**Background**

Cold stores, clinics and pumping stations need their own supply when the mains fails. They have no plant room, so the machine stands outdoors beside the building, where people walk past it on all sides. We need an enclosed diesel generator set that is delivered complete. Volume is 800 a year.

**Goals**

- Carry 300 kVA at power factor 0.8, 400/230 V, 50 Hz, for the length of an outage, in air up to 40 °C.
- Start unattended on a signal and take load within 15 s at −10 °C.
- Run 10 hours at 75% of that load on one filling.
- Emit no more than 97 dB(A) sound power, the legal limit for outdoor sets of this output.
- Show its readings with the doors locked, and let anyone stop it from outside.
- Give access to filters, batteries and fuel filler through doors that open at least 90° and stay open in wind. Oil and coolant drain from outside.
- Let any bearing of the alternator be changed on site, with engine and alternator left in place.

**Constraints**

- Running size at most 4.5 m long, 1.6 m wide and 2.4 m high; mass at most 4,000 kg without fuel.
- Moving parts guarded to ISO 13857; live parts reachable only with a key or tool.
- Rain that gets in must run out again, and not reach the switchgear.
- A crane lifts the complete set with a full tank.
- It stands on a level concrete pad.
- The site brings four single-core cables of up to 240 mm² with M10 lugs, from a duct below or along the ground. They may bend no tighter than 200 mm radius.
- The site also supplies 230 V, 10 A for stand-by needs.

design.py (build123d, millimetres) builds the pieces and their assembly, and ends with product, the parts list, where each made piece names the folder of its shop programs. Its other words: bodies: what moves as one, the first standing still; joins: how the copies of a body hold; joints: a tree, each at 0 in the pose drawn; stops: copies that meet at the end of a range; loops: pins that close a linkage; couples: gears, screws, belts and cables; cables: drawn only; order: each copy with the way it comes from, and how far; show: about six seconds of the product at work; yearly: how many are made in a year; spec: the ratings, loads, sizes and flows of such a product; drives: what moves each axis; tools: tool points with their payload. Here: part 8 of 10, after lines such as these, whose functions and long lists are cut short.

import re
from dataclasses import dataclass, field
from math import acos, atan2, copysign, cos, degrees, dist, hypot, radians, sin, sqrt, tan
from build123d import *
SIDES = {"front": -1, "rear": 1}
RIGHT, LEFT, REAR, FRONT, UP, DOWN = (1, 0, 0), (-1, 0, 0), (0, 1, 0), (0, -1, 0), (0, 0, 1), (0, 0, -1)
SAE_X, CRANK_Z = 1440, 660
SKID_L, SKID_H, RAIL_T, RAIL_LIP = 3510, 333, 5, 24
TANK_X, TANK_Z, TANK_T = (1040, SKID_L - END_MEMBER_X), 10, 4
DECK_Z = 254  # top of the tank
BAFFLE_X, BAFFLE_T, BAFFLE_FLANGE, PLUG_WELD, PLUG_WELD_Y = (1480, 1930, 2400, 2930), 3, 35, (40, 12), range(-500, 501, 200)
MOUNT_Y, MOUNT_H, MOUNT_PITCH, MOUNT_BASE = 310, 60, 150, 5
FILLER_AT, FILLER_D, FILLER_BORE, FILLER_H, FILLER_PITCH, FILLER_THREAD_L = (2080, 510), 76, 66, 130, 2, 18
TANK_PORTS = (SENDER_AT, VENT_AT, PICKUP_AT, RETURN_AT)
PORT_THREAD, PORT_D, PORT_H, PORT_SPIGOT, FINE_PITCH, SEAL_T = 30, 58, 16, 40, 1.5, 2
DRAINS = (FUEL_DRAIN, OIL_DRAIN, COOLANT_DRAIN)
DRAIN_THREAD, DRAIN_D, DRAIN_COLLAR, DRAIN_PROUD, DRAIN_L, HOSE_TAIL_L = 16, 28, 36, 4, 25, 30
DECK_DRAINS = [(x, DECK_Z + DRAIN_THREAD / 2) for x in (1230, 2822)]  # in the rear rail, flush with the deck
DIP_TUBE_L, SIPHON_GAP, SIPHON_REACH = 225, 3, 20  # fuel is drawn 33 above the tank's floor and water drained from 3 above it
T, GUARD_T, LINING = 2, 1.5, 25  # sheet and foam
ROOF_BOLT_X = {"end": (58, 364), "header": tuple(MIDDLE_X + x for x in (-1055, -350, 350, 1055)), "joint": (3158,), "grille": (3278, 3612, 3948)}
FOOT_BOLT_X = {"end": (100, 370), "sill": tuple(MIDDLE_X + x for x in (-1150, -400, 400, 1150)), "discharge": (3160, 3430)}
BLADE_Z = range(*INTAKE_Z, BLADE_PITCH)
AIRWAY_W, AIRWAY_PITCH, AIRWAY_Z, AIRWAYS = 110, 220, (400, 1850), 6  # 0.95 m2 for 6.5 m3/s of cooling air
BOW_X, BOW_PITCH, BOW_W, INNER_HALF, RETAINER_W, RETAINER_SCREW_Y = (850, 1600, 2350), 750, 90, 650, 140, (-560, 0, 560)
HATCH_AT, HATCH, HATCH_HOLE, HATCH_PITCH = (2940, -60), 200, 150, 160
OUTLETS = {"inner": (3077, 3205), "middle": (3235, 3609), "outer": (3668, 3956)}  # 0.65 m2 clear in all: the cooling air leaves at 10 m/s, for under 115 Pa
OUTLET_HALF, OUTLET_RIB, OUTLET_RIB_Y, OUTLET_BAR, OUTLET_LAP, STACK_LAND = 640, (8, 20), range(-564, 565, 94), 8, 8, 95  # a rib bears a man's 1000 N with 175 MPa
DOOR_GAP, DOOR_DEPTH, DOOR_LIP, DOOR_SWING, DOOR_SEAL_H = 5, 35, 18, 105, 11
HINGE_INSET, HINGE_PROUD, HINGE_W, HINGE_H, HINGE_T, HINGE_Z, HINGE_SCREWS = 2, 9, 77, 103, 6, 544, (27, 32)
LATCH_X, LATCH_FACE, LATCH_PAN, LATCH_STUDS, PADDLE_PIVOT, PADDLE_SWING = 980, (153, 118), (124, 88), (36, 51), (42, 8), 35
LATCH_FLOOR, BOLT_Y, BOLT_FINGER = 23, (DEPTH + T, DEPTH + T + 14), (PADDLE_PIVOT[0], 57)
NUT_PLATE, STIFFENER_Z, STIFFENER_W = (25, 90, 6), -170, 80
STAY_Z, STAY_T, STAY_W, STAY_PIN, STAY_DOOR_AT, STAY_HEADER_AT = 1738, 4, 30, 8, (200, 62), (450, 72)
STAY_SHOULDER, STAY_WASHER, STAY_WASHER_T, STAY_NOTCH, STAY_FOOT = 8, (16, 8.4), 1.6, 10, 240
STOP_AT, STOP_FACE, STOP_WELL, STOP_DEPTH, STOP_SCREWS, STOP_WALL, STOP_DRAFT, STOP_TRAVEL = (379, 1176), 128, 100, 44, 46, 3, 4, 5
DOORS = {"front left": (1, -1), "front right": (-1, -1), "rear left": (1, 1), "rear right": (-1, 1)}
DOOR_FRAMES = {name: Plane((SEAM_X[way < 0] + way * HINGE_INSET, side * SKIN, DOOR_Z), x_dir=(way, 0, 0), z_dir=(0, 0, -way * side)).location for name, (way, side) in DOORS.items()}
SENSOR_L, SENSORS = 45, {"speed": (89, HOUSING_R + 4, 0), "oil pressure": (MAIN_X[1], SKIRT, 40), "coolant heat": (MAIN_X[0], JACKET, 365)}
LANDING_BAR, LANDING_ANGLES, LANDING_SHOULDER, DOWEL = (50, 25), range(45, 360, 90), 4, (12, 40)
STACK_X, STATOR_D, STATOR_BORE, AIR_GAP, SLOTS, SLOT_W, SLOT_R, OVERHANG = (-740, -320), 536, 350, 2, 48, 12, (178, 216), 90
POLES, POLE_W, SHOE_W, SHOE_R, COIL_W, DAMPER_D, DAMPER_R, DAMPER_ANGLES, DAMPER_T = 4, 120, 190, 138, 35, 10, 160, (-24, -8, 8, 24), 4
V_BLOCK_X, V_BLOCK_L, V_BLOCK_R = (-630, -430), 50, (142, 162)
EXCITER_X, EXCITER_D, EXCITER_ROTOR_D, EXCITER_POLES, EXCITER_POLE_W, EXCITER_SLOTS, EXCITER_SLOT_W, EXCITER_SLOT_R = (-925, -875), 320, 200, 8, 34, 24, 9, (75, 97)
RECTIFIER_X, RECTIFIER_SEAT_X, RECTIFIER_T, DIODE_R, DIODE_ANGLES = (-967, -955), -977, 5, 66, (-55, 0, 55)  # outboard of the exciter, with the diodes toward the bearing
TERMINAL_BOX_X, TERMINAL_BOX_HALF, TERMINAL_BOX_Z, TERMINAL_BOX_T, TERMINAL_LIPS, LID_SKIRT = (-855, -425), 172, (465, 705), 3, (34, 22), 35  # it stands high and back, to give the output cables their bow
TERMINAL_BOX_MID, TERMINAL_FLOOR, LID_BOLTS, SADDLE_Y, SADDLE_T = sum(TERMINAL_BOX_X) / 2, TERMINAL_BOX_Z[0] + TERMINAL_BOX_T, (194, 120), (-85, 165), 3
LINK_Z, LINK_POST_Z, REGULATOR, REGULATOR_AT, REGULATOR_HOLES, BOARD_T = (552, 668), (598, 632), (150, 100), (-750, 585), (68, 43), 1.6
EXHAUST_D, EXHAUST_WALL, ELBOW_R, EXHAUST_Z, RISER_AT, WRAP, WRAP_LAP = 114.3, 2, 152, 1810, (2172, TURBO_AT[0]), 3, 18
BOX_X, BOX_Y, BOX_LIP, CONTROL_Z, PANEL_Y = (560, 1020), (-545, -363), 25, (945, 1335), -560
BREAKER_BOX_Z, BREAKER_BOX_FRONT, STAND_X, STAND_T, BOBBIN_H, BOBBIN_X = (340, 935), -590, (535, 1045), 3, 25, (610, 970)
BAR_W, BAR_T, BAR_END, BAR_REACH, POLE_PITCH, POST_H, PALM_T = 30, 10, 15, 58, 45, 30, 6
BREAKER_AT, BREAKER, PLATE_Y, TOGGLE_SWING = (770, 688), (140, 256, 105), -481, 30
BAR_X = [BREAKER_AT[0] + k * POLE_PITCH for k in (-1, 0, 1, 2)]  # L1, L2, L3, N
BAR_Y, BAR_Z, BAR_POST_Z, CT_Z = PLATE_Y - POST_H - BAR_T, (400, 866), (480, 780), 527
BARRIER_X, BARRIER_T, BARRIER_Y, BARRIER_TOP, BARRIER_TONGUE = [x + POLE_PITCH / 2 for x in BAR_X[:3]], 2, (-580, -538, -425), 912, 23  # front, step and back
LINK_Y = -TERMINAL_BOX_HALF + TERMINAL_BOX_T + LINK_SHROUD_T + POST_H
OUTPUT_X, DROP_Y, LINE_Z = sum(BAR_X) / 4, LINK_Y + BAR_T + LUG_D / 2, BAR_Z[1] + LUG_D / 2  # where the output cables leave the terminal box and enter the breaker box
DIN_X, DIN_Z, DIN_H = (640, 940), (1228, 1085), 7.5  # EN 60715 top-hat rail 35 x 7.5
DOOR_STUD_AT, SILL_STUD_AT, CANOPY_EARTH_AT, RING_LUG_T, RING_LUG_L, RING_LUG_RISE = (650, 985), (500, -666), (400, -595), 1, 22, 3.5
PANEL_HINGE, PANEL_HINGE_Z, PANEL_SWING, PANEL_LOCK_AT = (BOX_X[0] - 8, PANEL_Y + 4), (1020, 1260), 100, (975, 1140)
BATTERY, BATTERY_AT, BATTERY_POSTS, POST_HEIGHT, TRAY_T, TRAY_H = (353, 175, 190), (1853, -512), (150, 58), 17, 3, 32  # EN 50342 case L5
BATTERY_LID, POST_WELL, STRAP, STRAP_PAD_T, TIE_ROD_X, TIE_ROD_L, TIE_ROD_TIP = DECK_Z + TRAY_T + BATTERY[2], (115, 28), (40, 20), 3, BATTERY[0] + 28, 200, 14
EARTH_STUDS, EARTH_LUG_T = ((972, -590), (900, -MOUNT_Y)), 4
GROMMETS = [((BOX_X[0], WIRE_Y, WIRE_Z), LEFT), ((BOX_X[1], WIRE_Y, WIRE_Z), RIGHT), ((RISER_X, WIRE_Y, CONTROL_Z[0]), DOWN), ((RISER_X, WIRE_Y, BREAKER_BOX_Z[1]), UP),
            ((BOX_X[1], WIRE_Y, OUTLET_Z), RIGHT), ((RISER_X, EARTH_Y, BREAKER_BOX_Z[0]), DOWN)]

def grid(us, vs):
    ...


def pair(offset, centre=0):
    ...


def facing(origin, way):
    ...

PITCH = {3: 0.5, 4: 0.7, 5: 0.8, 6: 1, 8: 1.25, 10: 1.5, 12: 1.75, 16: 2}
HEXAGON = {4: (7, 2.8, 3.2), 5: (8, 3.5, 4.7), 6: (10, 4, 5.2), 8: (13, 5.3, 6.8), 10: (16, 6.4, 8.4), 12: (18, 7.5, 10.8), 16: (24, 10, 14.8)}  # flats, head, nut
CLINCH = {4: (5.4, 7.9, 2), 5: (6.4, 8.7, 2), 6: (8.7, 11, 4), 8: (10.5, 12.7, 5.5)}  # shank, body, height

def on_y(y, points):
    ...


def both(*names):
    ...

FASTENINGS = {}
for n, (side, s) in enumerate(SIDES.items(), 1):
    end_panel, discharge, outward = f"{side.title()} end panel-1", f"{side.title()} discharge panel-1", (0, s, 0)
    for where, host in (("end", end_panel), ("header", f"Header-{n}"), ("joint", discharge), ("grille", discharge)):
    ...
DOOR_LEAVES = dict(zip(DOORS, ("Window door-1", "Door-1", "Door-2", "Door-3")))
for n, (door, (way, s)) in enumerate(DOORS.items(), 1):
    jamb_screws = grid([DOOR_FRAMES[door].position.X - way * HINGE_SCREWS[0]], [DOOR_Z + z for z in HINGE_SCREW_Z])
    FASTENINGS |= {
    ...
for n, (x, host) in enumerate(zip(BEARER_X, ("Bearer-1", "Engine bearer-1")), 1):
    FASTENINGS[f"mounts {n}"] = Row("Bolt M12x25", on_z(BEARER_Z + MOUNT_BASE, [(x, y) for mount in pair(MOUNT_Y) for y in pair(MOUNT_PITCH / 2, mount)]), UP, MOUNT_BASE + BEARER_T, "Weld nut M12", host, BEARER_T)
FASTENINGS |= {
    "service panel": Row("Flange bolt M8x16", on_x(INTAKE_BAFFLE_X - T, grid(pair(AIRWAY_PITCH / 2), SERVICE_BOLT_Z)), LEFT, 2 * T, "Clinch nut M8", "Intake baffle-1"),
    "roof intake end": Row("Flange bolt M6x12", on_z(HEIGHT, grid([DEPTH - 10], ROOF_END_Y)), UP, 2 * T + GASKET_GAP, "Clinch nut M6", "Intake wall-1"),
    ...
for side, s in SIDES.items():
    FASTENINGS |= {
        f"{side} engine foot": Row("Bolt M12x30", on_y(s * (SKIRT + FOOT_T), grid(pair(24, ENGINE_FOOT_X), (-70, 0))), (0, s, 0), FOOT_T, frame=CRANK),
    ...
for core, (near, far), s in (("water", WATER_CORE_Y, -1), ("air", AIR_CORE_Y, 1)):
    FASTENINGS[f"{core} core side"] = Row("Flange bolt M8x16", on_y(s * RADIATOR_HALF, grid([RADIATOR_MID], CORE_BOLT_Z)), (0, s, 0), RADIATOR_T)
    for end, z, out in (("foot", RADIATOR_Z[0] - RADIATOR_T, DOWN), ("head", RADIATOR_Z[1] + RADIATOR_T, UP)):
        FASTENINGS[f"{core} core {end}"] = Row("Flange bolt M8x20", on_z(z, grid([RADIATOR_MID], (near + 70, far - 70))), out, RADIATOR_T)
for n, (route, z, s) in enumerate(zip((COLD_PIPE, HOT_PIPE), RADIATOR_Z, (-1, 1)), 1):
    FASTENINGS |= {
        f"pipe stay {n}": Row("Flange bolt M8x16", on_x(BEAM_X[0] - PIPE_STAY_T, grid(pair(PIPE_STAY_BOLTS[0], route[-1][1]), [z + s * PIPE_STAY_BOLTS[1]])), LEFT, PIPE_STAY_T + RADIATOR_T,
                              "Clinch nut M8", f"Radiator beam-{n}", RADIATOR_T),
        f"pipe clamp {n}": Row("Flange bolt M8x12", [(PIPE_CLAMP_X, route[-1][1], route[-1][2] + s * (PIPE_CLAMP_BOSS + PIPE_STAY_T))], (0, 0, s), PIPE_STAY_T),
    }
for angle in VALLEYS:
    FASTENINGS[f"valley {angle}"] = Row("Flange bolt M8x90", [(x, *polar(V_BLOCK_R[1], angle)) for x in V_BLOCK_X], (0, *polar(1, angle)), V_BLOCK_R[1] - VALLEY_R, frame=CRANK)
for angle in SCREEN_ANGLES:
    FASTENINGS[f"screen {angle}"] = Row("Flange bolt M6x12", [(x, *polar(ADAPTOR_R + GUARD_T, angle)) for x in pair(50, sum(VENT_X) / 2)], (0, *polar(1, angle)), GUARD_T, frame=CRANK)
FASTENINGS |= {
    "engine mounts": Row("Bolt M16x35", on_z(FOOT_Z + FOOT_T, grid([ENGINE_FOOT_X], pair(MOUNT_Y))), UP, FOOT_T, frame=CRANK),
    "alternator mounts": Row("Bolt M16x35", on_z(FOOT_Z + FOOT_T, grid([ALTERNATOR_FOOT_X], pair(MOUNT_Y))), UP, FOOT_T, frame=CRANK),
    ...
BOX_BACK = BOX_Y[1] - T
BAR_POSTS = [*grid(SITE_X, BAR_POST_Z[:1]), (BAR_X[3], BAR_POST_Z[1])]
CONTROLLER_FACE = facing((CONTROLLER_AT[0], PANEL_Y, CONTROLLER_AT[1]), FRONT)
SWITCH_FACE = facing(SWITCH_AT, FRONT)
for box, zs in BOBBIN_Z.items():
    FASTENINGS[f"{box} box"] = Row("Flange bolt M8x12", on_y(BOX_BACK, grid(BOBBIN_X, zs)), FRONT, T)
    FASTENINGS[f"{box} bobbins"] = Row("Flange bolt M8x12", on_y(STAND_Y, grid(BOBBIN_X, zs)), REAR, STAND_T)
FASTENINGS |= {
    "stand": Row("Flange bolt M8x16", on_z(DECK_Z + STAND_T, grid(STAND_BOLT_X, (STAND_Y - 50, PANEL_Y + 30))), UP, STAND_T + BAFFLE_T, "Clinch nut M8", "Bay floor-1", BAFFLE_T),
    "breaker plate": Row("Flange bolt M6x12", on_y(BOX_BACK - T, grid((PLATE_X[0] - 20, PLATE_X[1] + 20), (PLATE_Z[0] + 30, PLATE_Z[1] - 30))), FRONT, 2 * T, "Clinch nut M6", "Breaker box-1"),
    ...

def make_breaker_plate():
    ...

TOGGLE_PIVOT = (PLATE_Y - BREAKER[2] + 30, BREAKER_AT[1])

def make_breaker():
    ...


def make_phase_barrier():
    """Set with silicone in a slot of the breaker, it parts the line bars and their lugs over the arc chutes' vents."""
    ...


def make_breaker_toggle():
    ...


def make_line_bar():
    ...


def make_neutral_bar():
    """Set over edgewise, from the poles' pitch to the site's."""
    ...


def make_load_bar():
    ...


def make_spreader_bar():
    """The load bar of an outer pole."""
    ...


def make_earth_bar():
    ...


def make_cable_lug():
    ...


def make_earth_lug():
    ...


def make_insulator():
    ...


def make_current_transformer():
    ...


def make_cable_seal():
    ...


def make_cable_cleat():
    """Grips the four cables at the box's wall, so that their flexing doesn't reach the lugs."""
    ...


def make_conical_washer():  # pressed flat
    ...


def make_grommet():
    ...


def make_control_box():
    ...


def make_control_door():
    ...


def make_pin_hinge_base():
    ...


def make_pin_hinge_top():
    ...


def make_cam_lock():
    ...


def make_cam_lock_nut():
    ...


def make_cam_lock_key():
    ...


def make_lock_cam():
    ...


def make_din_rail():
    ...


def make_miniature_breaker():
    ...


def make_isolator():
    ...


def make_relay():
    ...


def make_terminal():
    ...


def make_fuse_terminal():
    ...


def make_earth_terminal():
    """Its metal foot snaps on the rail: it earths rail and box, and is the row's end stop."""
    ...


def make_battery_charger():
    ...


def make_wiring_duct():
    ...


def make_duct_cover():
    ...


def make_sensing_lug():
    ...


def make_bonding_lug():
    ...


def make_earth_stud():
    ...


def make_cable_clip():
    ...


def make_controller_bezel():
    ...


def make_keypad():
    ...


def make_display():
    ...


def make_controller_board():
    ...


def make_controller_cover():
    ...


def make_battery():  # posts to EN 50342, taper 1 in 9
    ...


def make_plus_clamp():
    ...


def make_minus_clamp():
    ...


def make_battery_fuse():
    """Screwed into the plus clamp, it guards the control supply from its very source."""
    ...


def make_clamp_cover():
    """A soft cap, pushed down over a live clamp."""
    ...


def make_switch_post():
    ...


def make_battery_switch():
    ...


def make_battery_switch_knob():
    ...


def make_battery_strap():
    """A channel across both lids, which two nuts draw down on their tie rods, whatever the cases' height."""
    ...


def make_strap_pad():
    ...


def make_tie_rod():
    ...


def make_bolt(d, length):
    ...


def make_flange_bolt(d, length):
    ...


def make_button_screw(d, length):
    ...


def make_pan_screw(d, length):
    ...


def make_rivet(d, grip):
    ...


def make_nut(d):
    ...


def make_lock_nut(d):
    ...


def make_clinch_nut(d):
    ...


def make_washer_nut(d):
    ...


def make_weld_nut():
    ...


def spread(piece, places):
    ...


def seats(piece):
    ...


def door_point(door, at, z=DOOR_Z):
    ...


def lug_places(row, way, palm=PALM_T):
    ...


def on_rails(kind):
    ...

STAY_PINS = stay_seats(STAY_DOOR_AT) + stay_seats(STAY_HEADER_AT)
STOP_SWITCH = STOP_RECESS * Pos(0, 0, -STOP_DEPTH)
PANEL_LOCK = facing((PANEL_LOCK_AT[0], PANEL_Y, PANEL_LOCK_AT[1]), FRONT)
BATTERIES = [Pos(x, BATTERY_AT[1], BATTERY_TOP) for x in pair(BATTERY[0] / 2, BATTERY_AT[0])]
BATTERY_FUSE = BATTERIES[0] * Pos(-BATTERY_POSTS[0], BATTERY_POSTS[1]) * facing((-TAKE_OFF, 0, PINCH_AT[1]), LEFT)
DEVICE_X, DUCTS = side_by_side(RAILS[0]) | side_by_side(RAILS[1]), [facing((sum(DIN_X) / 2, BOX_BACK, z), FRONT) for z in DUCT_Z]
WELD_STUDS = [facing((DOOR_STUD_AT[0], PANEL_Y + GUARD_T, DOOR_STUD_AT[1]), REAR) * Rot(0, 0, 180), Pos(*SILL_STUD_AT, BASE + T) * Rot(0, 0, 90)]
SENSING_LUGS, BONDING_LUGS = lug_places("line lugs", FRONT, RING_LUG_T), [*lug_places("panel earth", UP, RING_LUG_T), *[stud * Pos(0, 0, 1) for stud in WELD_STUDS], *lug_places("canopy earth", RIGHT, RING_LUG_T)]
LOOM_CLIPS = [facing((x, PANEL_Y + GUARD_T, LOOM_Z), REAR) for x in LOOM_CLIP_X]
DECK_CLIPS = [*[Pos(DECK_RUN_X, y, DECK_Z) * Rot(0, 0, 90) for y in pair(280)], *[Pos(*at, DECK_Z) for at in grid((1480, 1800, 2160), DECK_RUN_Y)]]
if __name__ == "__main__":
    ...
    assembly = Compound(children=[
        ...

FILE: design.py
        *spread(make_conical_washer(), [facing(p, REAR) for p in FASTENINGS["breaker terminals"].at]),  # Conical washer
        make_breaker_plate(),  # Breaker plate-1
        make_breaker(),  # Breaker-1
        Pos(BREAKER_AT[0], *TOGGLE_PIVOT) * Rot(TOGGLE_SWING / 2, 0, 0) * make_breaker_toggle(),  # Breaker toggle-1
        *spread(make_line_bar(), [Pos(x, BAR_Y, 0) for x in BAR_X[:3]]),  # Line bar
        Pos(BAR_X[1], BAR_Y, 0) * make_load_bar(),  # Load bar-1
        *spread(make_spreader_bar(), [Pos(BAR_X[0], BAR_Y + BAR_T, 0) * Rot(0, 0, 180), Pos(BAR_X[2], BAR_Y, 0)]),  # Spreader bar
        *spread(make_phase_barrier(), [Pos(x, 0, 0) for x in BARRIER_X]),  # Phase barrier
        Pos(BAR_X[3], BAR_Y, 0) * make_neutral_bar(),  # Neutral bar-1
        make_earth_bar(),  # Earth bar-1
        *spread(make_current_transformer(), [Pos(x, PLATE_Y, CT_Z) for x in BAR_X[:3]]),  # Current transformer
        *spread(make_insulator(), [facing(p, FRONT) for p in on_y(LINK_Y, grid(BAR_X, [CRANK_Z + z for z in LINK_POST_Z])) + on_y(PLATE_Y, BAR_POSTS)]),  # Insulator
        *spread(make_cable_lug(), lug_places("link leads", REAR) + lug_places("link cables", DOWN) + lug_places("line lugs", REAR, PALM_T + RING_LUG_T)),  # Cable lug
        *spread(make_sensing_lug(), SENSING_LUGS),  # Sensing lug
        *spread(make_bonding_lug(), BONDING_LUGS),  # Bonding lug
        *spread(make_earth_stud(), WELD_STUDS),  # Earth stud
        *spread(make_washer_nut(8), [stud * Pos(0, 0, 1 + RING_LUG_T) for stud in WELD_STUDS]),  # Earth nut
        *spread(make_cable_clip(), LOOM_CLIPS),  # Cable clip
        *spread(make_cable_clip(), DECK_CLIPS),  # Deck clip
        *spread(make_earth_lug(), [Pos(*at, DECK_Z) * Rot(0, 0, angle) for at, angle in zip(EARTH_STUDS, (90, 0))] + lug_places("frame earth", DOWN, EARTH_LUG_T) + lug_places("earth lead", RIGHT, EARTH_LUG_T)),  # Earth lug
        *spread(make_cable_seal(), [facing((OUTPUT_X, DROP_Y, CRANK_Z + TERMINAL_BOX_Z[0]), DOWN), facing((OUTPUT_X, BOX_Y[1], LINE_Z), REAR)]),  # Cable seal
        *spread(make_cable_cleat(), [Pos(OUTPUT_X, DROP_Y, CRANK_Z + TERMINAL_FLOOR), facing((OUTPUT_X, BOX_BACK, LINE_Z), FRONT)]),  # Cable cleat
        *spread(make_grommet(), [facing(*grommet) for grommet in GROMMETS]),  # Grommet
        make_control_box(),  # Control box-1
        make_control_door(),  # Control door-1
        *spread(make_pin_hinge_base(), [Pos(*PANEL_HINGE, z) for z in PANEL_HINGE_Z]),  # Pin hinge base
        *spread(make_pin_hinge_top(), [Pos(*PANEL_HINGE, z) for z in PANEL_HINGE_Z]),  # Pin hinge top
        PANEL_LOCK * make_cam_lock(),  # Cam lock-1
        PANEL_LOCK * make_cam_lock_nut(),  # Cam lock nut-1
        PANEL_LOCK * make_cam_lock_key(),  # Cam lock key-1
        PANEL_LOCK * make_lock_cam(),  # Lock cam-1
        *spread(make_din_rail(), [facing((sum(DIN_X) / 2, BOX_BACK, z), FRONT) for z in DIN_Z]),  # DIN rail
        *spread(make_miniature_breaker(), on_rails("Miniature breaker")),  # Miniature breaker
        *spread(make_miniature_breaker(), on_rails("Engine breaker")),  # Engine breaker
        *spread(make_relay(), on_rails("Relay")),  # Relay
        *spread(make_isolator(), on_rails("Isolator")),  # Isolator
        *spread(make_battery_charger(), on_rails("Battery charger")),  # Battery charger
        *spread(make_terminal(), on_rails("Terminal")),  # Terminal
        *spread(make_fuse_terminal(), on_rails("Fuse terminal")),  # Fuse terminal
        *spread(make_earth_terminal(), on_rails("Earth terminal")),  # Earth terminal
        *spread(make_wiring_duct(), DUCTS),  # Wiring duct
        *spread(make_duct_cover(), DUCTS),  # Duct cover
        CONTROLLER_FACE * make_controller_bezel(),  # Controller bezel-1
        CONTROLLER_FACE * make_keypad(),  # Keypad-1
        CONTROLLER_FACE * make_display(),  # Display-1
        CONTROLLER_FACE * Pos(0, 0, -BOARD_T) * make_controller_board(),  # Controller board-1
        CONTROLLER_FACE * facing((0, 0, -GUARD_T), DOWN) * make_controller_cover(),  # Controller cover-1
        *spread(make_battery(), BATTERIES),  # Battery
        *spread(make_plus_clamp(), [place * Pos(-BATTERY_POSTS[0], BATTERY_POSTS[1], 0) for place in BATTERIES]),  # Plus clamp
        *spread(make_minus_clamp(), [place * Pos(*BATTERY_POSTS, 0) for place in BATTERIES]),  # Minus clamp
        *spread(make_clamp_cover(), [place * Pos(x, BATTERY_POSTS[1], 0) for place in BATTERIES for x in pair(BATTERY_POSTS[0])][:-1]),  # Clamp cover
        make_switch_post(),  # Switch post-1
        SWITCH_FACE * make_battery_switch(),  # Battery switch-1
        SWITCH_FACE * make_battery_switch_knob(),  # Battery switch knob-1
        BATTERY_FUSE * make_battery_fuse(),  # Battery fuse-1
        make_battery_strap(),  # Battery strap-1
        make_strap_pad(),  # Strap pad-1
        *spread(make_tie_rod(), seats("Tie rod M8x200")),  # Tie rod M8x200
        *spread(make_lock_nut(8), [Pos(x, BATTERY_AT[1], BATTERY_LID + STRAP_PAD_T + TRAY_T) for x in pair(TIE_ROD_X, BATTERY_AT[0])]),  # Strap nut

        *spread(make_bolt(8, 30), seats("Bolt M8x30")),  # Bolt M8x30
        *spread(make_bolt(10, 25), seats("Bolt M10x25")),  # Bolt M10x25
        *spread(make_bolt(10, 30), seats("Bolt M10x30")),  # Bolt M10x30
        *spread(make_bolt(10, 35), seats("Bolt M10x35")),  # Bolt M10x35
        *spread(make_bolt(10, 60), seats("Bolt M10x60")),  # Bolt M10x60
        *spread(make_bolt(12, 25), seats("Bolt M12x25")),  # Bolt M12x25
        *spread(make_bolt(12, 30), seats("Bolt M12x30")),  # Bolt M12x30
        *spread(make_bolt(12, 45), seats("Bolt M12x45")),  # Bolt M12x45
        *spread(make_bolt(16, 35), seats("Bolt M16x35")),  # Bolt M16x35
        *spread(make_flange_bolt(6, 12), seats("Flange bolt M6x12")),  # Flange bolt M6x12
        *spread(make_flange_bolt(6, 25), seats("Flange bolt M6x25")),  # Flange bolt M6x25
        *spread(make_flange_bolt(8, 12), seats("Flange bolt M8x12")),  # Flange bolt M8x12
        *spread(make_flange_bolt(8, 16), seats("Flange bolt M8x16")),  # Flange bolt M8x16
        *spread(make_flange_bolt(8, 20), seats("Flange bolt M8x20")),  # Flange bolt M8x20
        *spread(make_flange_bolt(8, 90), seats("Flange bolt M8x90")),  # Flange bolt M8x90
        *spread(make_button_screw(6, 16), seats("Hinge screw M6x16")),  # Hinge screw M6x16
        *spread(make_button_screw(5, 10), seats("Strike screw M5x10")),  # Strike screw M5x10
        *spread(make_pan_screw(4, 8), seats("Pan screw M4x8")),  # Pan screw M4x8
        *spread(make_pan_screw(4, 12), seats("Pan screw M4x12")),  # Pan screw M4x12
        *spread(make_pan_screw(5, 12), seats("Pan screw M5x12")),  # Pan screw M5x12
        *spread(make_pan_screw(5, 25), seats("Pan screw M5x25")),  # Pan screw M5x25
        *spread(make_rivet(5, 4), seats("Rivet 5x4")),  # Rivet 5x4
        *spread(make_pan_screw(2.9, 9.5), seats("Tapping screw 2.9x9.5")),  # Tapping screw 2.9x9.5
        *spread(make_pan_screw(2.9, 13), seats("Tapping screw 2.9x13")),  # Tapping screw 2.9x13
        *spread(make_pan_screw(4.8, 13), seats("Tapping screw 4.8x13")),  # Tapping screw 4.8x13
        *spread(make_clinch_nut(4), seats("Clinch nut M4")),  # Clinch nut M4
        *spread(make_clinch_nut(5), seats("Clinch nut M5")),  # Clinch nut M5
        *spread(make_clinch_nut(6), seats("Clinch nut M6")),  # Clinch nut M6
        *spread(make_clinch_nut(8), seats("Clinch nut M8")),  # Clinch nut M8
        *spread(make_nut(5), seats("Nut M5")),  # Nut M5
        *spread(make_washer_nut(8), seats("Washer nut M8")),  # Washer nut M8
        *spread(make_washer_nut(10), seats("Washer nut M10")),  # Washer nut M10
        *spread(make_weld_nut(), seats("Weld nut M12")),  # Weld nut M12
    ])


# ================================================================ Product
YELLOW, BLACK, GUARD_BLACK, ENGINE_YELLOW = "#db9808 paint", "#1b1c1e paint", "#2f3848 paint", "#d9a435 paint"
S235, GALVANISED, DC01, STAINLESS = "mild steel S235", "galvanised steel DX51D", "steel DC01", "stainless steel 304"


def made(material, finish, *names, **more):
    return {name: {"folder": name.lower().replace(" ", "_"), "material": material, "finish": finish, **more} for name in names}


def bought(name, finish, material, grams, *threads, **more):
    return {"bought": name, "finish": finish, "material": material, "grams": grams, **({"threads": list(threads)} if threads else {}), **more}


def thread(d, start, end, male=False, pitch=None):
    return {"male": male, "d": d, "pitch": pitch or PITCH[d], "from": list(start), "to": list(end)}


def tapped(*rows):
    return [thread(row.size[0], Vector(p) - Vector(row.out) * row.grip, Vector(p) - Vector(row.out) * row.bores()[-1][2]) for row in (FASTENINGS[name] for name in rows) for p in row.at]


def standard_part(name):
    kind, size = name.rsplit(" ", 1)
    d, length = [*map(float, re.findall(r"[\d.]+", size)), 0][:2]
    if kind == "Flange bolt":
        return bought(f"hexagon flange bolt DIN 6921 {size}", "zinc steel", "steel", round(0.0062 * d * d * (length + 3.5 * d)), thread(d, (0, 0, 0), (0, 0, -length), True))
    if kind == "Tie rod":
        return bought(f"threaded rod DIN 976 {size}", "zinc steel", "steel", 63, thread(d, (0, 0, 0), (0, 0, -length), True))
    if name == "Clinch nut M8":
        return bought("self-clinching nut M8", "zinc steel", "steel", 4, thread(d, (0, 0, CLINCH[8][2]), (0, 0, -0.9)))
    if kind == "Weld nut":
        return bought(f"weld nut DIN 929 {size}", "steel", "steel", 15, thread(d, (0, 0, 0), (0, 0, 10)))
    if kind == "Washer nut":
        return bought(f"hexagon nut {size} with captive conical washer", "zinc steel", "steel", round(0.015 * d ** 3), thread(d, (0, 0, 0), (0, 0, HEXAGON[d][2] + 2)))
    standard = {"Bolt": "ISO4017", "Hinge screw": "ISO7380", "Strike screw": "ISO7380", "Pan screw": "ISO7045", "Tapping screw": "TAPPING", "Rivet": "RIVET", "Nut": "ISO4032", "Clinch nut": "CLINCH"}[kind]
    finish = {"ISO7380": "blackened steel", "RIVET": YELLOW}.get(standard)
    return {"bought": f"{standard} {size}", **({"finish": finish} if finish else {})}


def copies(piece, count, first=1):
    return [f"{piece}-{k}" for k in range(first, first + count)]


def row_copies(name, piece):
    rows = list(FASTENINGS)
    return copies(piece, len(FASTENINGS[name].at), 1 + sum(len(FASTENINGS[r].at) for r in rows[:rows.index(name)] if piece in (FASTENINGS[r].screw, FASTENINGS[r].nut)))


def fasteners(*rows):
    return [copy for name in rows for piece in (FASTENINGS[name].screw, FASTENINGS[name].nut) if piece for copy in row_copies(name, piece)]


def joined(how, base, *others):
    return [[other, base, how] for other in others]


def put(names, way=None, travel=100, *further, **more):
    """A step of the order: the copies come in along `way`, and before that along the further moves."""
    route = {"path": [list(Vector(way) * travel), *map(list, further)]} if further else {"from": list(way), "travel": travel} if way else {}
    return {"put": [names] if isinstance(names, str) else list(names), **route, **more}


def group(name, *inner):
    return {"group": name, "steps": list(inner)}


def to_middle(sides):
    return lambda x, y, z: (copysign(40, sum(sides) / 2 - x), 0, 0)


# Screws and nuts that are brought to their holes from the side, one by one: the move, from each one's place.
SIDEWAYS = {
    **{(row, "screw"): lambda x, y, z: (0, y / 2, z / 2) for row in ("housing", "flywheel")},
    **{(row, "screw"): lambda x, y, z: (0, y / 10, 0) for row in ("air cleaner", "engine mounts")},
    ("stand", "screw"): lambda x, y, z: (0, BREAKER_BOX_FRONT - 20 - y, 0), ("bellows", "screw"): lambda x, y, z: (SAE_X + x - RISER_AT[0], 0, 0),
    ("gland plate", "screw"): lambda x, y, z: (0, -250, 0), ("regulator", "screw"): lambda x, y, z: (60, 0, 200),
    ("terminal lid", "nut"): to_middle(TERMINAL_BOX_X), ("breaker cover", "nut"): to_middle(BOX_X), ("control hinges", "nut"): to_middle(BOX_X),
    ("hanger", "screw"): lambda x, y, z: (HATCH_AT[0] - x, HATCH_AT[1] - y, 0),
    ("pipe stay 1", "screw"): lambda x, y, z: (0, 250, 0), ("pipe clamp 1", "screw"): lambda x, y, z: (0, 250, 0),
    ("pipe stay 1", "nut"): lambda x, y, z: (0, 0, -40), ("pipe stay 2", "nut"): lambda x, y, z: (0, 0, 40),
}


def bring(name, kind, way, travel):
    row = FASTENINGS[name]
    names, move = row_copies(name, getattr(row, kind)), SIDEWAYS.get((name, kind))
    return [put(copy, way, travel, move(*p)) for copy, p in zip(names, row.at)] if move else [put(names, way, travel)]


def nuts_in(host):
    return [step for name, row in FASTENINGS.items() if row.host == host for step in bring(name, "nut", -row.way, 8)]


def fasten(*rows, clear=3):
    out = []
    for name in rows:
        row = FASTENINGS[name]
        out += bring(name, "screw", row.way, row.size[1] + clear)
        if row.nut and not row.host:
            out += bring(name, "nut", -row.way, row.size[1] - row.grip + 2)
    return out


def dressed(copy, way, travel, *extras):
    """A panel gets its nuts, lining and brackets on the bench, and then goes on."""
    name = copy.lower().replace("-", " ")
    return [group(name, put(copy), *nuts_in(copy), *extras), put(f"@{name}", way, travel)]


def hinge(name, on, at, axis, swing=None, **more):
    return {"name": name, "type": "hinge", "on": on, "moves": name, "at": list(at), "axis": list(axis), **({"range": [0, swing]} if swing else {}), **more}


PORT = thread(PORT_THREAD, (0, 0, 0), (0, 0, -PORT_H), True, FINE_PITCH)
HINGE_UNIT, LATCH_UNIT, STOP_UNIT = "die-cast canopy hinge 103 x 77", "lockable paddle latch 153 x 118 with return spring", "emergency stop switch 22 mm, latching, twist to release"
PIECES = {
    **made(S235, BLACK, "Front rail", "Rear rail", "Lifting rib", "End member", "Entry member", "Tank floor", "Tank top", "Tank baffle", "Bearer", "Engine bearer", "Radiator bearer", "Discharge deck", "Bay floor", "Floor joist", "Battery tray", "Switch post"),
    "Edge trim": bought("edge protection profile EPDM 12 x 9", "black rubber", "rubber EPDM", 35),
    **made(S235, BLACK, "Filler neck", threads=[thread(FILLER_D, (0, 0, FILLER_H), (0, 0, FILLER_H - FILLER_THREAD_L), True, FILLER_PITCH)]),
    **made(S235, BLACK, "Tank boss", threads=[thread(PORT_THREAD, (0, 0, PORT_H), (0, 0, -TANK_T), pitch=FINE_PITCH)]),
    **made(S235, BLACK, "Drain boss", threads=[thread(DRAIN_THREAD, (0, 0, DRAIN_PROUD), (0, 0, DRAIN_PROUD - DRAIN_L), pitch=FINE_PITCH)]),
    "Filler cap": bought("fuel filler cap M76x2", "black plastic", "PA6", 120, thread(FILLER_D, (0, 0, -16), (0, 0, 0), pitch=FILLER_PITCH)),
    "Filler seal": bought("flat seal NBR 62 x 76 x 2.5", "black rubber", "rubber NBR", 5),
    "Port seal": bought("sealing washer DIN 7603 A 30 x 38 x 2", "aluminium", "aluminium 1050-H14", 2),
    "Hose tail": bought("hose tail M16x1.5 for 12 mm hose, with sealing edge", "zinc steel", "steel", 40, thread(DRAIN_THREAD, (0, 0, 0), (0, 0, -10), True, FINE_PITCH)),
    "Drain elbow": bought("adjustable elbow M16x1.5 with lock nut and 15 mm standpipe", "steel", "steel", 75, thread(DRAIN_THREAD, (0, 0, 0), (0, 0, -10), True, FINE_PITCH)),
    "Level sender": bought("fuel level sender 235 mm with dial, 10 to 180 ohm", "stainless steel", STAINLESS, 320, PORT),
    "Tank vent": bought("tank breather M30x1.5", "zinc steel", "steel", 380, PORT),
    "Dip tube": bought(f"fuel standpipe 14 x {DIP_TUBE_L}, M30x1.5", "zinc steel", "steel", 300, PORT),
    "Drain plug": bought("flanged drain plug M16x1.5, 22 across flats, with sealing washer", "zinc steel", "steel", 55, thread(DRAIN_THREAD, (0, 0, 0), (0, 0, -12), True, FINE_PITCH)),
    "Mount": bought("captive vibration mount 90 x 60, M16, 700 kg", "zinc steel", "steel", 1700, thread(16, (0, 0, MOUNT_H), (0, 0, 30))),
    "Alternator mount": bought("captive vibration mount 110 x 60, M16, 1200 kg", "zinc steel", "steel", 2600, thread(16, (0, 0, MOUNT_H), (0, 0, 30))),
    **made("rubber NBR", "black rubber", "Side gasket", "End gasket", "Corner seal"),

    **made(GALVANISED, YELLOW, "Front end panel", "Rear end panel", "Front discharge panel", "Rear discharge panel", "Header", "Sill", "Post", "Intake wall", "Louvre blade", "Louvre cheek",
           "Intake baffle", "Service panel", "Bulkhead", "Splitter", "Discharge wall", "Roof", "Grille roof", "Roof bow", "Roof hatch", "Bird screen", "Intake splitter", "Window door", "Door", "Door stiffener"),
    **made(GALVANISED, BLACK, "Lining retainer"), **made("foam", "black rubber", "Hatch gasket", "Stop gasket", "Latch gasket"),
    **{name: bought("self-adhesive EPDM sponge seal 18 x 3", "black rubber", "foam", 10) for name in ("Bulkhead gasket", "Wall gasket")},
    **made(S235, YELLOW, "Inner outlet rib", "Middle outlet rib", "Outer outlet rib"),
    **{f"{name.title()} outlet mesh": bought("welded guard mesh, galvanised wire 2.5 at 10.5 x 94, cut to size", YELLOW, "steel", grams) for name, grams in zip(OUTLETS, (760, 2000, 1620))},
    "Splitter wool": bought("mineral wool slab 80, 60 kg/m3, faced with black glass tissue, cut to size", "#202022 foam", "mineral wool", 1080),
    **{name: bought("mineral wool slab 25, 60 kg/m3, faced with black glass cloth, cut to size", "#202022 foam", "mineral wool", grams)
       for name, grams in (("Splitter lining", 940), ("Exhaust lining", 1270), ("Hatch lining", 1180))},
    **made("foam", "#202022 foam", "Roof lining", "Service panel lining", "End panel lining", "Sill lining", "Post lining", "Discharge lining", "Wall lining", "Slope lining", "Baffle lining",
           "Door lining", "Window door lining", "Lower door lining"),
    **made("ASA", "black plastic", "Stop recess"),
    "Stop switch": bought(STOP_UNIT, "#e6c419 plastic", "PA6", 25, thread(22, (0, 0, 0), (0, 0, -14), True, 1)),
    "Stop contacts": bought("contact block 2 NC 24 V 3 A with M22 fixing collar", "black plastic", "PA6", 40, thread(22, (0, 0, -STOP_WALL), (0, 0, -16), pitch=1)),
    "Stop button": bought(STOP_UNIT, "#d8302c plastic", "PA6", 15),
    "Glazing rubber": bought("glazing profile ring 302 x 422 for 2 mm sheet and 4 mm glass", "black rubber", "rubber EPDM", 380),
    "Window": bought("toughened glass 272 x 392 x 4", "clear", "glass", 1020),
    "Door seal": bought("self-adhesive EPDM sponge hollow D-seal 13 x 11, 50 N/m, with moulded corners", "black rubber", "foam", 165),
    "Hinge frame leaf": bought(HINGE_UNIT, BLACK, "zinc", 220),
    "Hinge door leaf": bought(HINGE_UNIT, BLACK, "zinc", 190),
    "Latch housing": bought(LATCH_UNIT, BLACK, "zinc", 450, *[thread(5, (x, 0, z), (x, 12, z), True) for x, z in grid(pair(LATCH_STUDS[0]), pair(LATCH_STUDS[1]))]),
    "Latch paddle": bought(LATCH_UNIT, "#26272a paint", "zinc", 260),
    "Latch case": bought(LATCH_UNIT, "zinc steel", "zinc", 160),
    "Latch bolt": bought(LATCH_UNIT, "zinc steel", "steel", 210),
    "Lock barrel": bought(LATCH_UNIT, "chrome", "zinc", 15),
    "Latch nut": {"bought": "ISO4032 M5"},
    **made(S235, YELLOW, "Nut plate", threads=[thread(6, (0, 0, z), (0, NUT_PLATE[2], z)) for z in pair(HINGE_SCREWS[1])]),
    **made(S235, "zinc steel", "Strike", "Strike pin"), **made(STAINLESS, "stainless steel", "Stay"),
    **made(S235, YELLOW, "Door stay bracket", "Header stay bracket"),
    "Stay screw": bought("shoulder screw 8 x 8, M6, hardened", "zinc steel", "steel", 11, thread(6, (0, 0, 0), (0, 0, -13), True)),
    "Stay nut": {"bought": "ISO7040 M6"}, "Friction washer": {"bought": "NYLON M8"}, "Wave washer": {"bought": "DIN137 M8"},
    **{name: standard_part(name) for row in FASTENINGS.values() for name in (row.screw, row.nut) if name},
}

# ---------------------------------------------------------------- Skid and canopy: joins and order
# The skid is MIG welded, tight round the tank and the discharge deck; louvres, screen, meshes, splitters, bows and stiffeners are spot welded, outlet ribs stitched, nut plates and stay brackets tacked.
CROSS_PIECES = ["Entry member-1", "End member-1", "Tank floor-1", "Tank top-1", "Bearer-1", "Engine bearer-1", "Radiator bearer-1", "Discharge deck-1", "Bay floor-1", *copies("Floor joist", 2)]
BLADES, CASINGS, WOOL = copies("Louvre blade", len(BLADE_Z)), copies("Intake splitter", AIRWAYS - 1), copies("Splitter wool", AIRWAYS - 1)
DOOR_CLIPS, TANK_CLIPS = copies("Cable clip", len(LOOM_CLIPS)), copies("Deck clip", len(DECK_CLIPS))
FRONT_BOSSES, REAR_BOSSES = copies("Drain boss", len(DRAINS)), copies("Drain boss", len(DECK_DRAINS), len(DRAINS) + 1)
OUTLET_RIBS = {name: copies(f"{name.title()} outlet rib", len(OUTLET_RIB_Y) - (name == "middle")) for name in OUTLETS}
JOINS = [
    *[[nut, row.host, "weld" if "Weld" in row.nut else "press"] for name, row in FASTENINGS.items() if row.host for nut in row_copies(name, row.nut)],
    *joined("weld", "Front rail-1", *CROSS_PIECES, *copies("Lifting rib", 2), *FRONT_BOSSES),
    *joined("weld", "Rear rail-1", *CROSS_PIECES, *copies("Lifting rib", 2, 3), *REAR_BOSSES),
    *joined("weld", "Tank floor-1", "End member-1", "Tank top-1", *copies("Tank baffle", len(BAFFLE_X))),
    *joined("weld", "Tank top-1", "End member-1", "Filler neck-1", "Bearer-1", "Engine bearer-1", "Battery tray-1", "Switch post-1", *copies("Tank boss", len(TANK_PORTS)), *copies("Tank baffle", len(BAFFLE_X))),
    *joined("weld", "Bay floor-1", *copies("Floor joist", 2), "Entry member-1", "Tank top-1"), *joined("weld", "Discharge deck-1", "Tank top-1", "End member-1"),
    ["Edge trim-1", "Rear rail-1", "glue"], ["Edge trim-2", "Entry member-1", "glue"], ["Corner seal-1", "Rear rail-1", "glue"], ["Corner seal-2", "Front rail-1", "glue"],
    ["Side gasket-1", "Front rail-1", "glue"], ["Side gasket-2", "Rear rail-1", "glue"],
    ["End gasket-1", "Entry member-1", "glue"], ["End gasket-2", "End member-1", "glue"], ["End gasket-3", "Discharge deck-1", "glue"], ["End gasket-4", "Entry member-1", "glue"],
    *[join for cheek in copies("Louvre cheek", 2) for join in joined("weld", cheek, "Intake wall-1", "Bird screen-1", *BLADES)],
    *joined("weld", "Intake baffle-1", CASINGS[0], CASINGS[-1]), *joined("glue", "Intake baffle-1", WOOL[0], WOOL[-1], *copies("Baffle lining", 2)),
    *joined("weld", "Service panel-1", *CASINGS[1:-1]), *joined("glue", "Service panel-1", *WOOL[1:-1], *copies("Service panel lining", 3)),
    ["Bulkhead gasket-1", "Bulkhead-1", "glue"], ["Hatch gasket-1", "Roof hatch-1", "glue"], ["Stop gasket-1", "Stop recess-1", "glue"],
    *joined("weld", "Roof-1", *copies("Roof bow", len(BOW_X))), *joined("glue", "Roof-1", "Hatch lining-1", "Exhaust lining-1", *copies("Roof lining", len(BOW_X) - 1)),
    *joined("weld", "Roof-1", *OUTLET_RIBS["inner"], "Inner outlet mesh-1"), ["Wall gasket-1", "Intake wall-1", "glue"],
    *joined("weld", "Grille roof-1", *OUTLET_RIBS["middle"], *OUTLET_RIBS["outer"], "Middle outlet mesh-1", "Outer outlet mesh-1"),
    *joined("glue", "Discharge wall-1", "Wall lining-1", "Slope lining-1"), ["Splitter lining-1", "Splitter-1", "glue"],
]
SKID_ORDER = [
    put("Tank floor-1"), put(copies("Tank baffle", len(BAFFLE_X)), UP, 300), put("End member-1", RIGHT), put("Front rail-1", FRONT), put("Entry member-1", LEFT, 300), put("Rear rail-1", REAR),
    put(copies("Lifting rib", 4)[::2], LEFT, 1100), put(copies("Lifting rib", 4)[1::2], RIGHT, 1100),
    put(FRONT_BOSSES[0], FRONT), put("Drain elbow-1", REAR, 20, (0, 0, 400)), put("Tank top-1", UP), put(FRONT_BOSSES[1:], FRONT), put(REAR_BOSSES, REAR),
    put(["Filler neck-1", *copies("Tank boss", len(TANK_PORTS)), *TANK_CLIPS], UP),
    *dressed("Bearer-1", UP, 150), *dressed("Engine bearer-1", UP, 150), *dressed("Radiator bearer-1", UP, 150), put("Discharge deck-1", UP, 150),
    *dressed("Bay floor-1", UP, 150, put(copies("Floor joist", 2), DOWN)), *dressed("Battery tray-1", UP, 150), put("Switch post-1", UP), put("Edge trim-1", REAR), put("Edge trim-2", LEFT, 300),
    put(copies("Drain plug", len(DRAINS)), FRONT), put(copies("Drain plug", len(DECK_DRAINS), len(DRAINS) + 1), REAR), put(copies("Hose tail", 2), REAR, 20, (0, 0, 200)),
    put(["Filler seal-1", *copies("Port seal", len(TANK_PORTS))], UP), put(["Filler cap-1", "Level sender-1", "Tank vent-1", *copies("Dip tube", 2)], UP, 400),
    put([*copies("Mount", 2), *copies("Alternator mount", 2)], UP), *fasten("mounts 1", "mounts 2"), put([*copies("Side gasket", 2), *copies("End gasket", 4)], UP), put([*copies("Earth lug", len(EARTH_STUDS)), "Bonding lug-4"], UP), *fasten("earth stud", "canopy earth"),
]


def side_order(side):
    s = SIDES[side]
    n, inward, outward, title = 1 + (s > 0), (0, -s, 0), (0, s, 0), side.title()
    strikes = [step for k in (2 * n - 1, 2 * n) for step in (group(f"strike {k}", put(f"Strike-{k}"), put(f"Strike pin-{k}", UP), *nuts_in(f"Strike-{k}")), put(f"@strike {k}", inward))]
    return [
        group(f"{side} side",
              *dressed(f"Sill-{n}", None, 0, *[put("Earth stud-2", UP, 20, (0, 60, 0))] * (n == 1), put(f"Sill lining-{n}", inward)),
              *dressed(f"Post-{n}", outward, 100, *strikes, *fasten(f"{side} left strike", f"{side} right strike"), put(f"Post lining-{n}", inward)),
              *dressed(f"Header-{n}", UP, 100, put(copies("Header stay bracket", 2, 2 * n - 1), inward)),
              *dressed(f"{title} end panel-1", LEFT, 100, put(copies("Nut plate", 2, 8 * n - 7), inward), put(f"End panel lining-{n}", inward)),
              *dressed(f"{title} discharge panel-1", RIGHT, 100, put(copies("Nut plate", 2, 8 * n - 3), inward), put(f"Discharge lining-{n}", inward)),
              *fasten(f"{side} post foot", f"{side} post head", clear=25), *fasten(*[f"{side} {row}" for row in ("sill left", "sill right", "header left", "header right")]),
              put(copies("Door seal", 2, 2 * n - 1), outward)),
        put(f"@{side} side", outward, 200), *fasten(*[f"{side} foot {where}" for where in FOOT_BOLT_X], clear=RAIL_LIP),
    ]


for n, side in enumerate(SIDES, 1):
    JOINS += [[f"{foam} lining-{n}", panel, "glue"]
              for foam, panel in (("End panel", f"{side.title()} end panel-1"), ("Discharge", f"{side.title()} discharge panel-1"), ("Post", f"Post-{n}"), ("Sill", f"Sill-{n}"))]

WALL_ORDER = [
    *dressed("Bulkhead-1", RIGHT, 600, put("Radiator seal-1", LEFT), put("Bulkhead gasket-1", UP), put("Collar gasket-1", RIGHT), put("Pipe collar-1", RIGHT), *fasten("collar")),
    put("Radiator tie-1", FRONT), put("Radiator tie-2", REAR), *fasten(*both("tie radiator", "tie bulkhead")),
    *side_order("front"), *fasten("front bulkhead"), *[put(copy, UP, 20, (0, 60, 0)) for copy in ("Bonding lug-3", "Earth nut-2")],
    *dressed("Intake baffle-1", REAR, 1500, put([CASINGS[0], CASINGS[-1]], LEFT), put([WOOL[0], WOOL[-1]], UP, 1600), *[put(foam, RIGHT) for foam in copies("Baffle lining", 2)]),
    *dressed("Splitter-1", REAR, 1500, put("Splitter lining-1", RIGHT)), *fasten("front intake baffle", "front splitter"),
    *side_order("rear"), *fasten("rear bulkhead", "rear intake baffle", "rear splitter"), *[put(f"Corner seal-{n}", RIGHT, 55, (0, 0, 60), (500, 0, 0)) for n in (1, 2)],
    *dressed("Stop recess-1", FRONT, 100, put("Stop gasket-1", REAR)), *fasten("stop recess"), put(["Stop switch-1", "Stop button-1"], FRONT, 120), put("Stop contacts-1", REAR, 30),
]
ROOF_ORDER = [
    *dressed("Discharge wall-1", RIGHT, 600, put("Wall lining-1", LEFT, 600), put("Slope lining-1", LEFT, 600)), *fasten(*both("discharge wall", "slope")),
    *dressed("Roof-1", UP, 150, put(OUTLET_RIBS["inner"], DOWN), put("Inner outlet mesh-1", UP),
             put(copies("Roof bow", len(BOW_X) - 1), DOWN), *dressed(FASTENINGS["hanger"].host, DOWN, 100), put(["Hatch lining-1", "Exhaust lining-1", *copies("Roof lining", len(BOW_X) - 1)], DOWN),
             put(copies("Lining retainer", len(BOW_X)), DOWN), *fasten("retainers")),
    *fasten("hanger", clear=1), *dressed("Grille roof-1", UP, 150, put(OUTLET_RIBS["middle"] + OUTLET_RIBS["outer"], DOWN), put(["Middle outlet mesh-1", "Outer outlet mesh-1"], UP)),
    *dressed("Roof hatch-1", UP, 100, put("Hatch gasket-1", DOWN)),
    *fasten(*both(*[f"roof {where}" for where in ROOF_BOLT_X]), "roof discharge end", "roof splitter", "hatch"),
    *dressed("Service panel-1", LEFT, 400, put(CASINGS[1:-1], LEFT), put(WOOL[1:-1], UP, 1600), put(copies("Service panel lining", 3), RIGHT)), *fasten("service panel"),
    *dressed("Intake wall-1", LEFT, 150, put(copies("Louvre cheek", 2), RIGHT), put(BLADES, RIGHT), put("Bird screen-1", RIGHT), put("Wall gasket-1", UP)), *fasten(*both("intake wall"), "roof intake end"),
]

# ---------------------------------------------------------------- Doors: bodies, joints and order
BODIES = {"frame": ["Front rail-1"], "stop button": ["Stop button-1"]}
JOINTS = [{"name": "stop button", "type": "slide", "on": "frame", "moves": "stop button", "at": list(STOP_SWITCH.position), "axis": list(REAR), "range": [0, STOP_TRAVEL]}]
LOOPS, STOPS, DOOR_ORDER = [], [], []
for n, (door, (way, s)) in enumerate(DOORS.items(), 1):
    frame, leaf, wall, inward, outward = DOOR_FRAMES[door], DOOR_LEAVES[door], 1 + (s > 0), (0, -s, 0), (0, s, 0)
    foam, opens, pin, clear = leaf.replace("-", " lining-"), (0, 0, way * s), n + len(DOORS), (0, -35 * s, 0)
    plates, stay_z = copies("Nut plate", 2, 4 * n - 1), STAY_Z - STAY_WASHER_T - STAY_T / 2
    over, under, waves = [[f"{piece}-{first + k}" for k in (n, pin)] for piece, first in (("Friction washer", 0), ("Friction washer", len(STAY_PINS)), ("Wave washer", 0))]
    BODIES |= {
        f"{door} door": [leaf, foam, *[f"{piece}-{n}" for piece in ("Lower door lining", "Door stiffener", "Latch housing", "Latch gasket", "Latch case", "Door stay bracket", "Stay screw", "Stay nut")],
                         over[0], under[0], waves[0], *plates, *copies("Hinge door leaf", 2, 2 * n - 1), *copies("Latch nut", 4, 4 * n - 3), *fasteners(f"{door} hinges"), *["Glazing rubber-1", "Window-1"] * (n == 1)],
        f"{door} latch": [f"Latch paddle-{n}", f"Lock barrel-{n}"],
        f"{door} bolt": [f"Latch bolt-{n}"],
        f"{door} stay": [f"Stay-{n}"],
    }
    finger = list(door_point(door, (LATCH_X + BOLT_FINGER[0], BOLT_FINGER[1])))
    JOINTS += [
        hinge(f"{door} door", "frame", door_point(door, (0, -HINGE_PROUD)), opens, DOOR_SWING, after={f"{door} latch": PADDLE_SWING}),
        hinge(f"{door} latch", f"{door} door", door_point(door, (LATCH_X + PADDLE_PIVOT[0], PADDLE_PIVOT[1])), -Vector(opens), PADDLE_SWING),
        hinge(f"{door} stay", f"{door} door", door_point(door, STAY_DOOR_AT, stay_z), UP, holds_by=[under[0], f"Stay-{n}"]),
        {"name": f"{door} bolt", "type": "slide", "on": f"{door} door", "moves": f"{door} bolt", "at": finger, "axis": [-way, 0, 0]},
    ]
    LOOPS.append({"between": [f"{door} bolt", f"{door} latch"], "type": "slot", "at": finger, "axis": list(UP), "along": list(inward)})
    LOOPS.append({"between": [f"{door} stay", "frame"], "type": "slot", "at": list(door_point(door, STAY_HEADER_AT, stay_z)), "axis": list(UP),
                  "along": list((door_point(door, STAY_HEADER_AT) - door_point(door, STAY_DOOR_AT)).normalized())})
    STOPS.append({"joint": f"{door} door", "at": DOOR_SWING, "between": [f"Stay-{n}", f"Stay screw-{pin}"]})
    JOINS += [*joined("glue", leaf, foam, f"Lower door lining-{n}"), [f"Door seal-{n}", f"Sill-{wall}", "glue"], [f"Door seal-{n}", f"Header-{wall}", "glue"], [f"Latch gasket-{n}", f"Latch housing-{n}", "glue"],
              *joined("weld", leaf, f"Door stay bracket-{n}", f"Door stiffener-{n}", *plates), [f"Header stay bracket-{n}", f"Header-{wall}", "weld"], [f"Strike pin-{n}", f"Strike-{n}", "weld"],
              *joined("weld", f"{door.split()[0].title()} {'end' if way > 0 else 'discharge'} panel-1", *copies("Nut plate", 2, 4 * n - 3))]
    DOOR_ORDER += [
        *dressed(leaf, outward, 200, put([f"Door stay bracket-{n}", f"Door stiffener-{n}"], inward), put(plates, inward, 10, (way * NUT_PLATE[0], 0, 0), clear),
                 put([foam, f"Lower door lining-{n}"], inward), *[put("Glazing rubber-1", outward), put("Window-1", outward)] * (n == 1),
                 *[put([f"Hinge frame leaf-{k}", f"Hinge door leaf-{k}"], outward) for k in (2 * n - 1, 2 * n)], *fasten(f"{door} hinges")),
        *fasten(f"{door} jamb"),
        put(f"Latch gasket-{n}", outward), put([f"Latch housing-{n}", f"Latch paddle-{n}", f"Lock barrel-{n}"], outward), put(copies("Latch nut", 4, 4 * n - 3), inward, 60), put([f"Latch case-{n}", f"Latch bolt-{n}"], inward, 45),
        group(f"stay {n}", put([f"Stay screw-{n}", f"Stay screw-{pin}"]), put(waves, UP), put(under, UP), put(f"Stay-{n}", UP), put(over, UP)),
        put(f"@stay {n}", DOWN, 20, clear), put([f"Stay nut-{n}", f"Stay nut-{pin}"], UP, 12, clear),
    ]

# ---------------------------------------------------------------- Engine
ENGINE = "diesel engine, six in line, 8.8 L, turbocharged, 290 kW at 1500 rpm, 24 V"
IRON, ALLOY, HOT_IRON = "cast iron", "aluminium A356", "#5a4a42 paint"
ENGINE_PARTS = {  # count, finish, material, kg with oil and coolant, tapped holes
    "Engine block": (1, ENGINE_YELLOW, IRON, 285, *both("engine foot"), "heater", "shield brackets"), "Cylinder head": (1, ENGINE_YELLOW, IRON, 112), "Valve cover": (1, ENGINE_YELLOW, ALLOY, 12),
    "Sump": (1, ENGINE_YELLOW, ALLOY, 48), "Flywheel housing": (1, ENGINE_YELLOW, IRON, 52, "housing", "shelf"), "Timing cover": (1, ENGINE_YELLOW, IRON, 42),
    "Crankshaft": (1, "steel", "steel", 92), "Flywheel": (1, "steel", IRON, 68, "flywheel"), "Damper pulley": (1, BLACK, "steel", 20), "Piston": (6, "aluminium", ALLOY, 2.4), "Connecting rod": (6, "steel", "steel", 3.4),
    "Fan pulley": (1, BLACK, IRON, 12, "fan"), "Charging alternator": (1, "aluminium", ALLOY, 7), "Charging pulley": (1, "zinc steel", "steel", 1.1),
    "Exhaust manifold": (1, HOT_IRON, IRON, 18), "Turbine": (1, HOT_IRON, IRON, 20, "bellows"), "Compressor": (1, "aluminium", ALLOY, 5), "Inlet manifold": (1, ENGINE_YELLOW, ALLOY, 7),
    "Thermostat housing": (1, ENGINE_YELLOW, IRON, 3), "Water pump": (1, ENGINE_YELLOW, IRON, 15), "Oil cooler": (1, ENGINE_YELLOW, IRON, 14), "Oil filter": (1, "#e0b45a paint", "steel", 3.5),
    "Fuel filter head": (1, ENGINE_YELLOW, ALLOY, 2.5), "Fuel filter": (2, "#e0b45a paint", "steel", 1.2), "Fuel pump": (1, ENGINE_YELLOW, IRON, 11), "Engine module": (1, ENGINE_YELLOW, ALLOY, 3), "Starter": (1, BLACK, "steel", 15),
    "Engine sensor": (len(SENSORS), "brass", "brass", 0.08), "Lead clips": (1, BLACK, "steel", 0.2), "Accessory bracket": (1, ENGINE_YELLOW, IRON, 5.5, "tensioner"),
}
ENGINE_COPIES = [copy for name, (count, *_) in ENGINE_PARTS.items() for copy in copies(name, count)]
TENSIONER_UNIT = "automatic belt tensioner with damped spring, 35 N m, arm 90, idler 74 on sealed bearing"  # 400 N in the slack run; the fan needs 200
PIECES |= {
    **{name: bought(ENGINE, finish, material, 1000 * kg, *tapped(*rows)) for name, (_, finish, material, kg, *rows) in ENGINE_PARTS.items()},
    "Belt": bought("ribbed belt 8PK1715", "black rubber", "rubber EPDM", 280),
    "Tensioner case": bought(TENSIONER_UNIT, "aluminium", ALLOY, 520), "Tensioner arm": bought(TENSIONER_UNIT, "aluminium", ALLOY, 340), "Idler pulley": bought(TENSIONER_UNIT, BLACK, "steel", 380),
    "Coolant heater": bought("coolant heater 230 V 1500 W with thermostat and thermal cut-out", "aluminium", ALLOY, 1600),
    "Air cleaner": bought("dry air cleaner 280 x 430, outlet 100", "black plastic", "PP", 6500),
    "Fan": bought("pusher fan 860, 8 blades, 9 kW at 1500 rpm", "black plastic", "PA6-GF30", 8500),
    **made(S235, BLACK, "Engine foot", "Foot gusset", "Cleaner shelf", "Shield bracket", "Shield foot", "Short shield post", "Tall shield post"),
    **made(DC01, GUARD_BLACK, "Heat shield"),
}
JOINS += [[f"Foot gusset-{k}", f"Engine foot-{(k + 1) // 2}", "weld"] for k in range(1, 5)]
SHIELD_POST_COPIES = ("Short shield post-1", "Tall shield post-1")
JOINS += [join for n, post in enumerate(SHIELD_POST_COPIES, 1) for join in joined("weld", f"Shield bracket-{n}", f"Shield foot-{n}", post)]

# ---------------------------------------------------------------- Alternator
FIELD_COILS, EXCITER_COILS, DIODES = copies("Field coil", POLES), copies("Exciter coil", EXCITER_POLES), copies("Diode", len(DIODE_ANGLES)) + copies("Reverse diode", len(DIODE_ANGLES))
COIL_PACKERS, BANDS = copies("Coil packer", 2 * POLES), [*copies("Coil band", 2), "Lead band-1"]
DAMPER_BARS, DAMPER_PLATES = copies("Damper bar", POLES * len(DAMPER_ANGLES)), copies("Damper plate", 2 * POLES)
SLOT_LINERS, SLOT_WEDGES, COIL_FORMERS, V_BLOCKS = copies("Slot liner", SLOTS), copies("Slot wedge", SLOTS), copies("Coil former", 2 * POLES), copies("V block", POLES * len(V_BLOCK_X))
LANDING_BARS, DOWELS, POLE_LINERS = copies("Landing bar", len(LANDING_ANGLES)), copies("Dowel", len(LANDING_ANGLES)), copies("Pole liner", 2 * POLES)
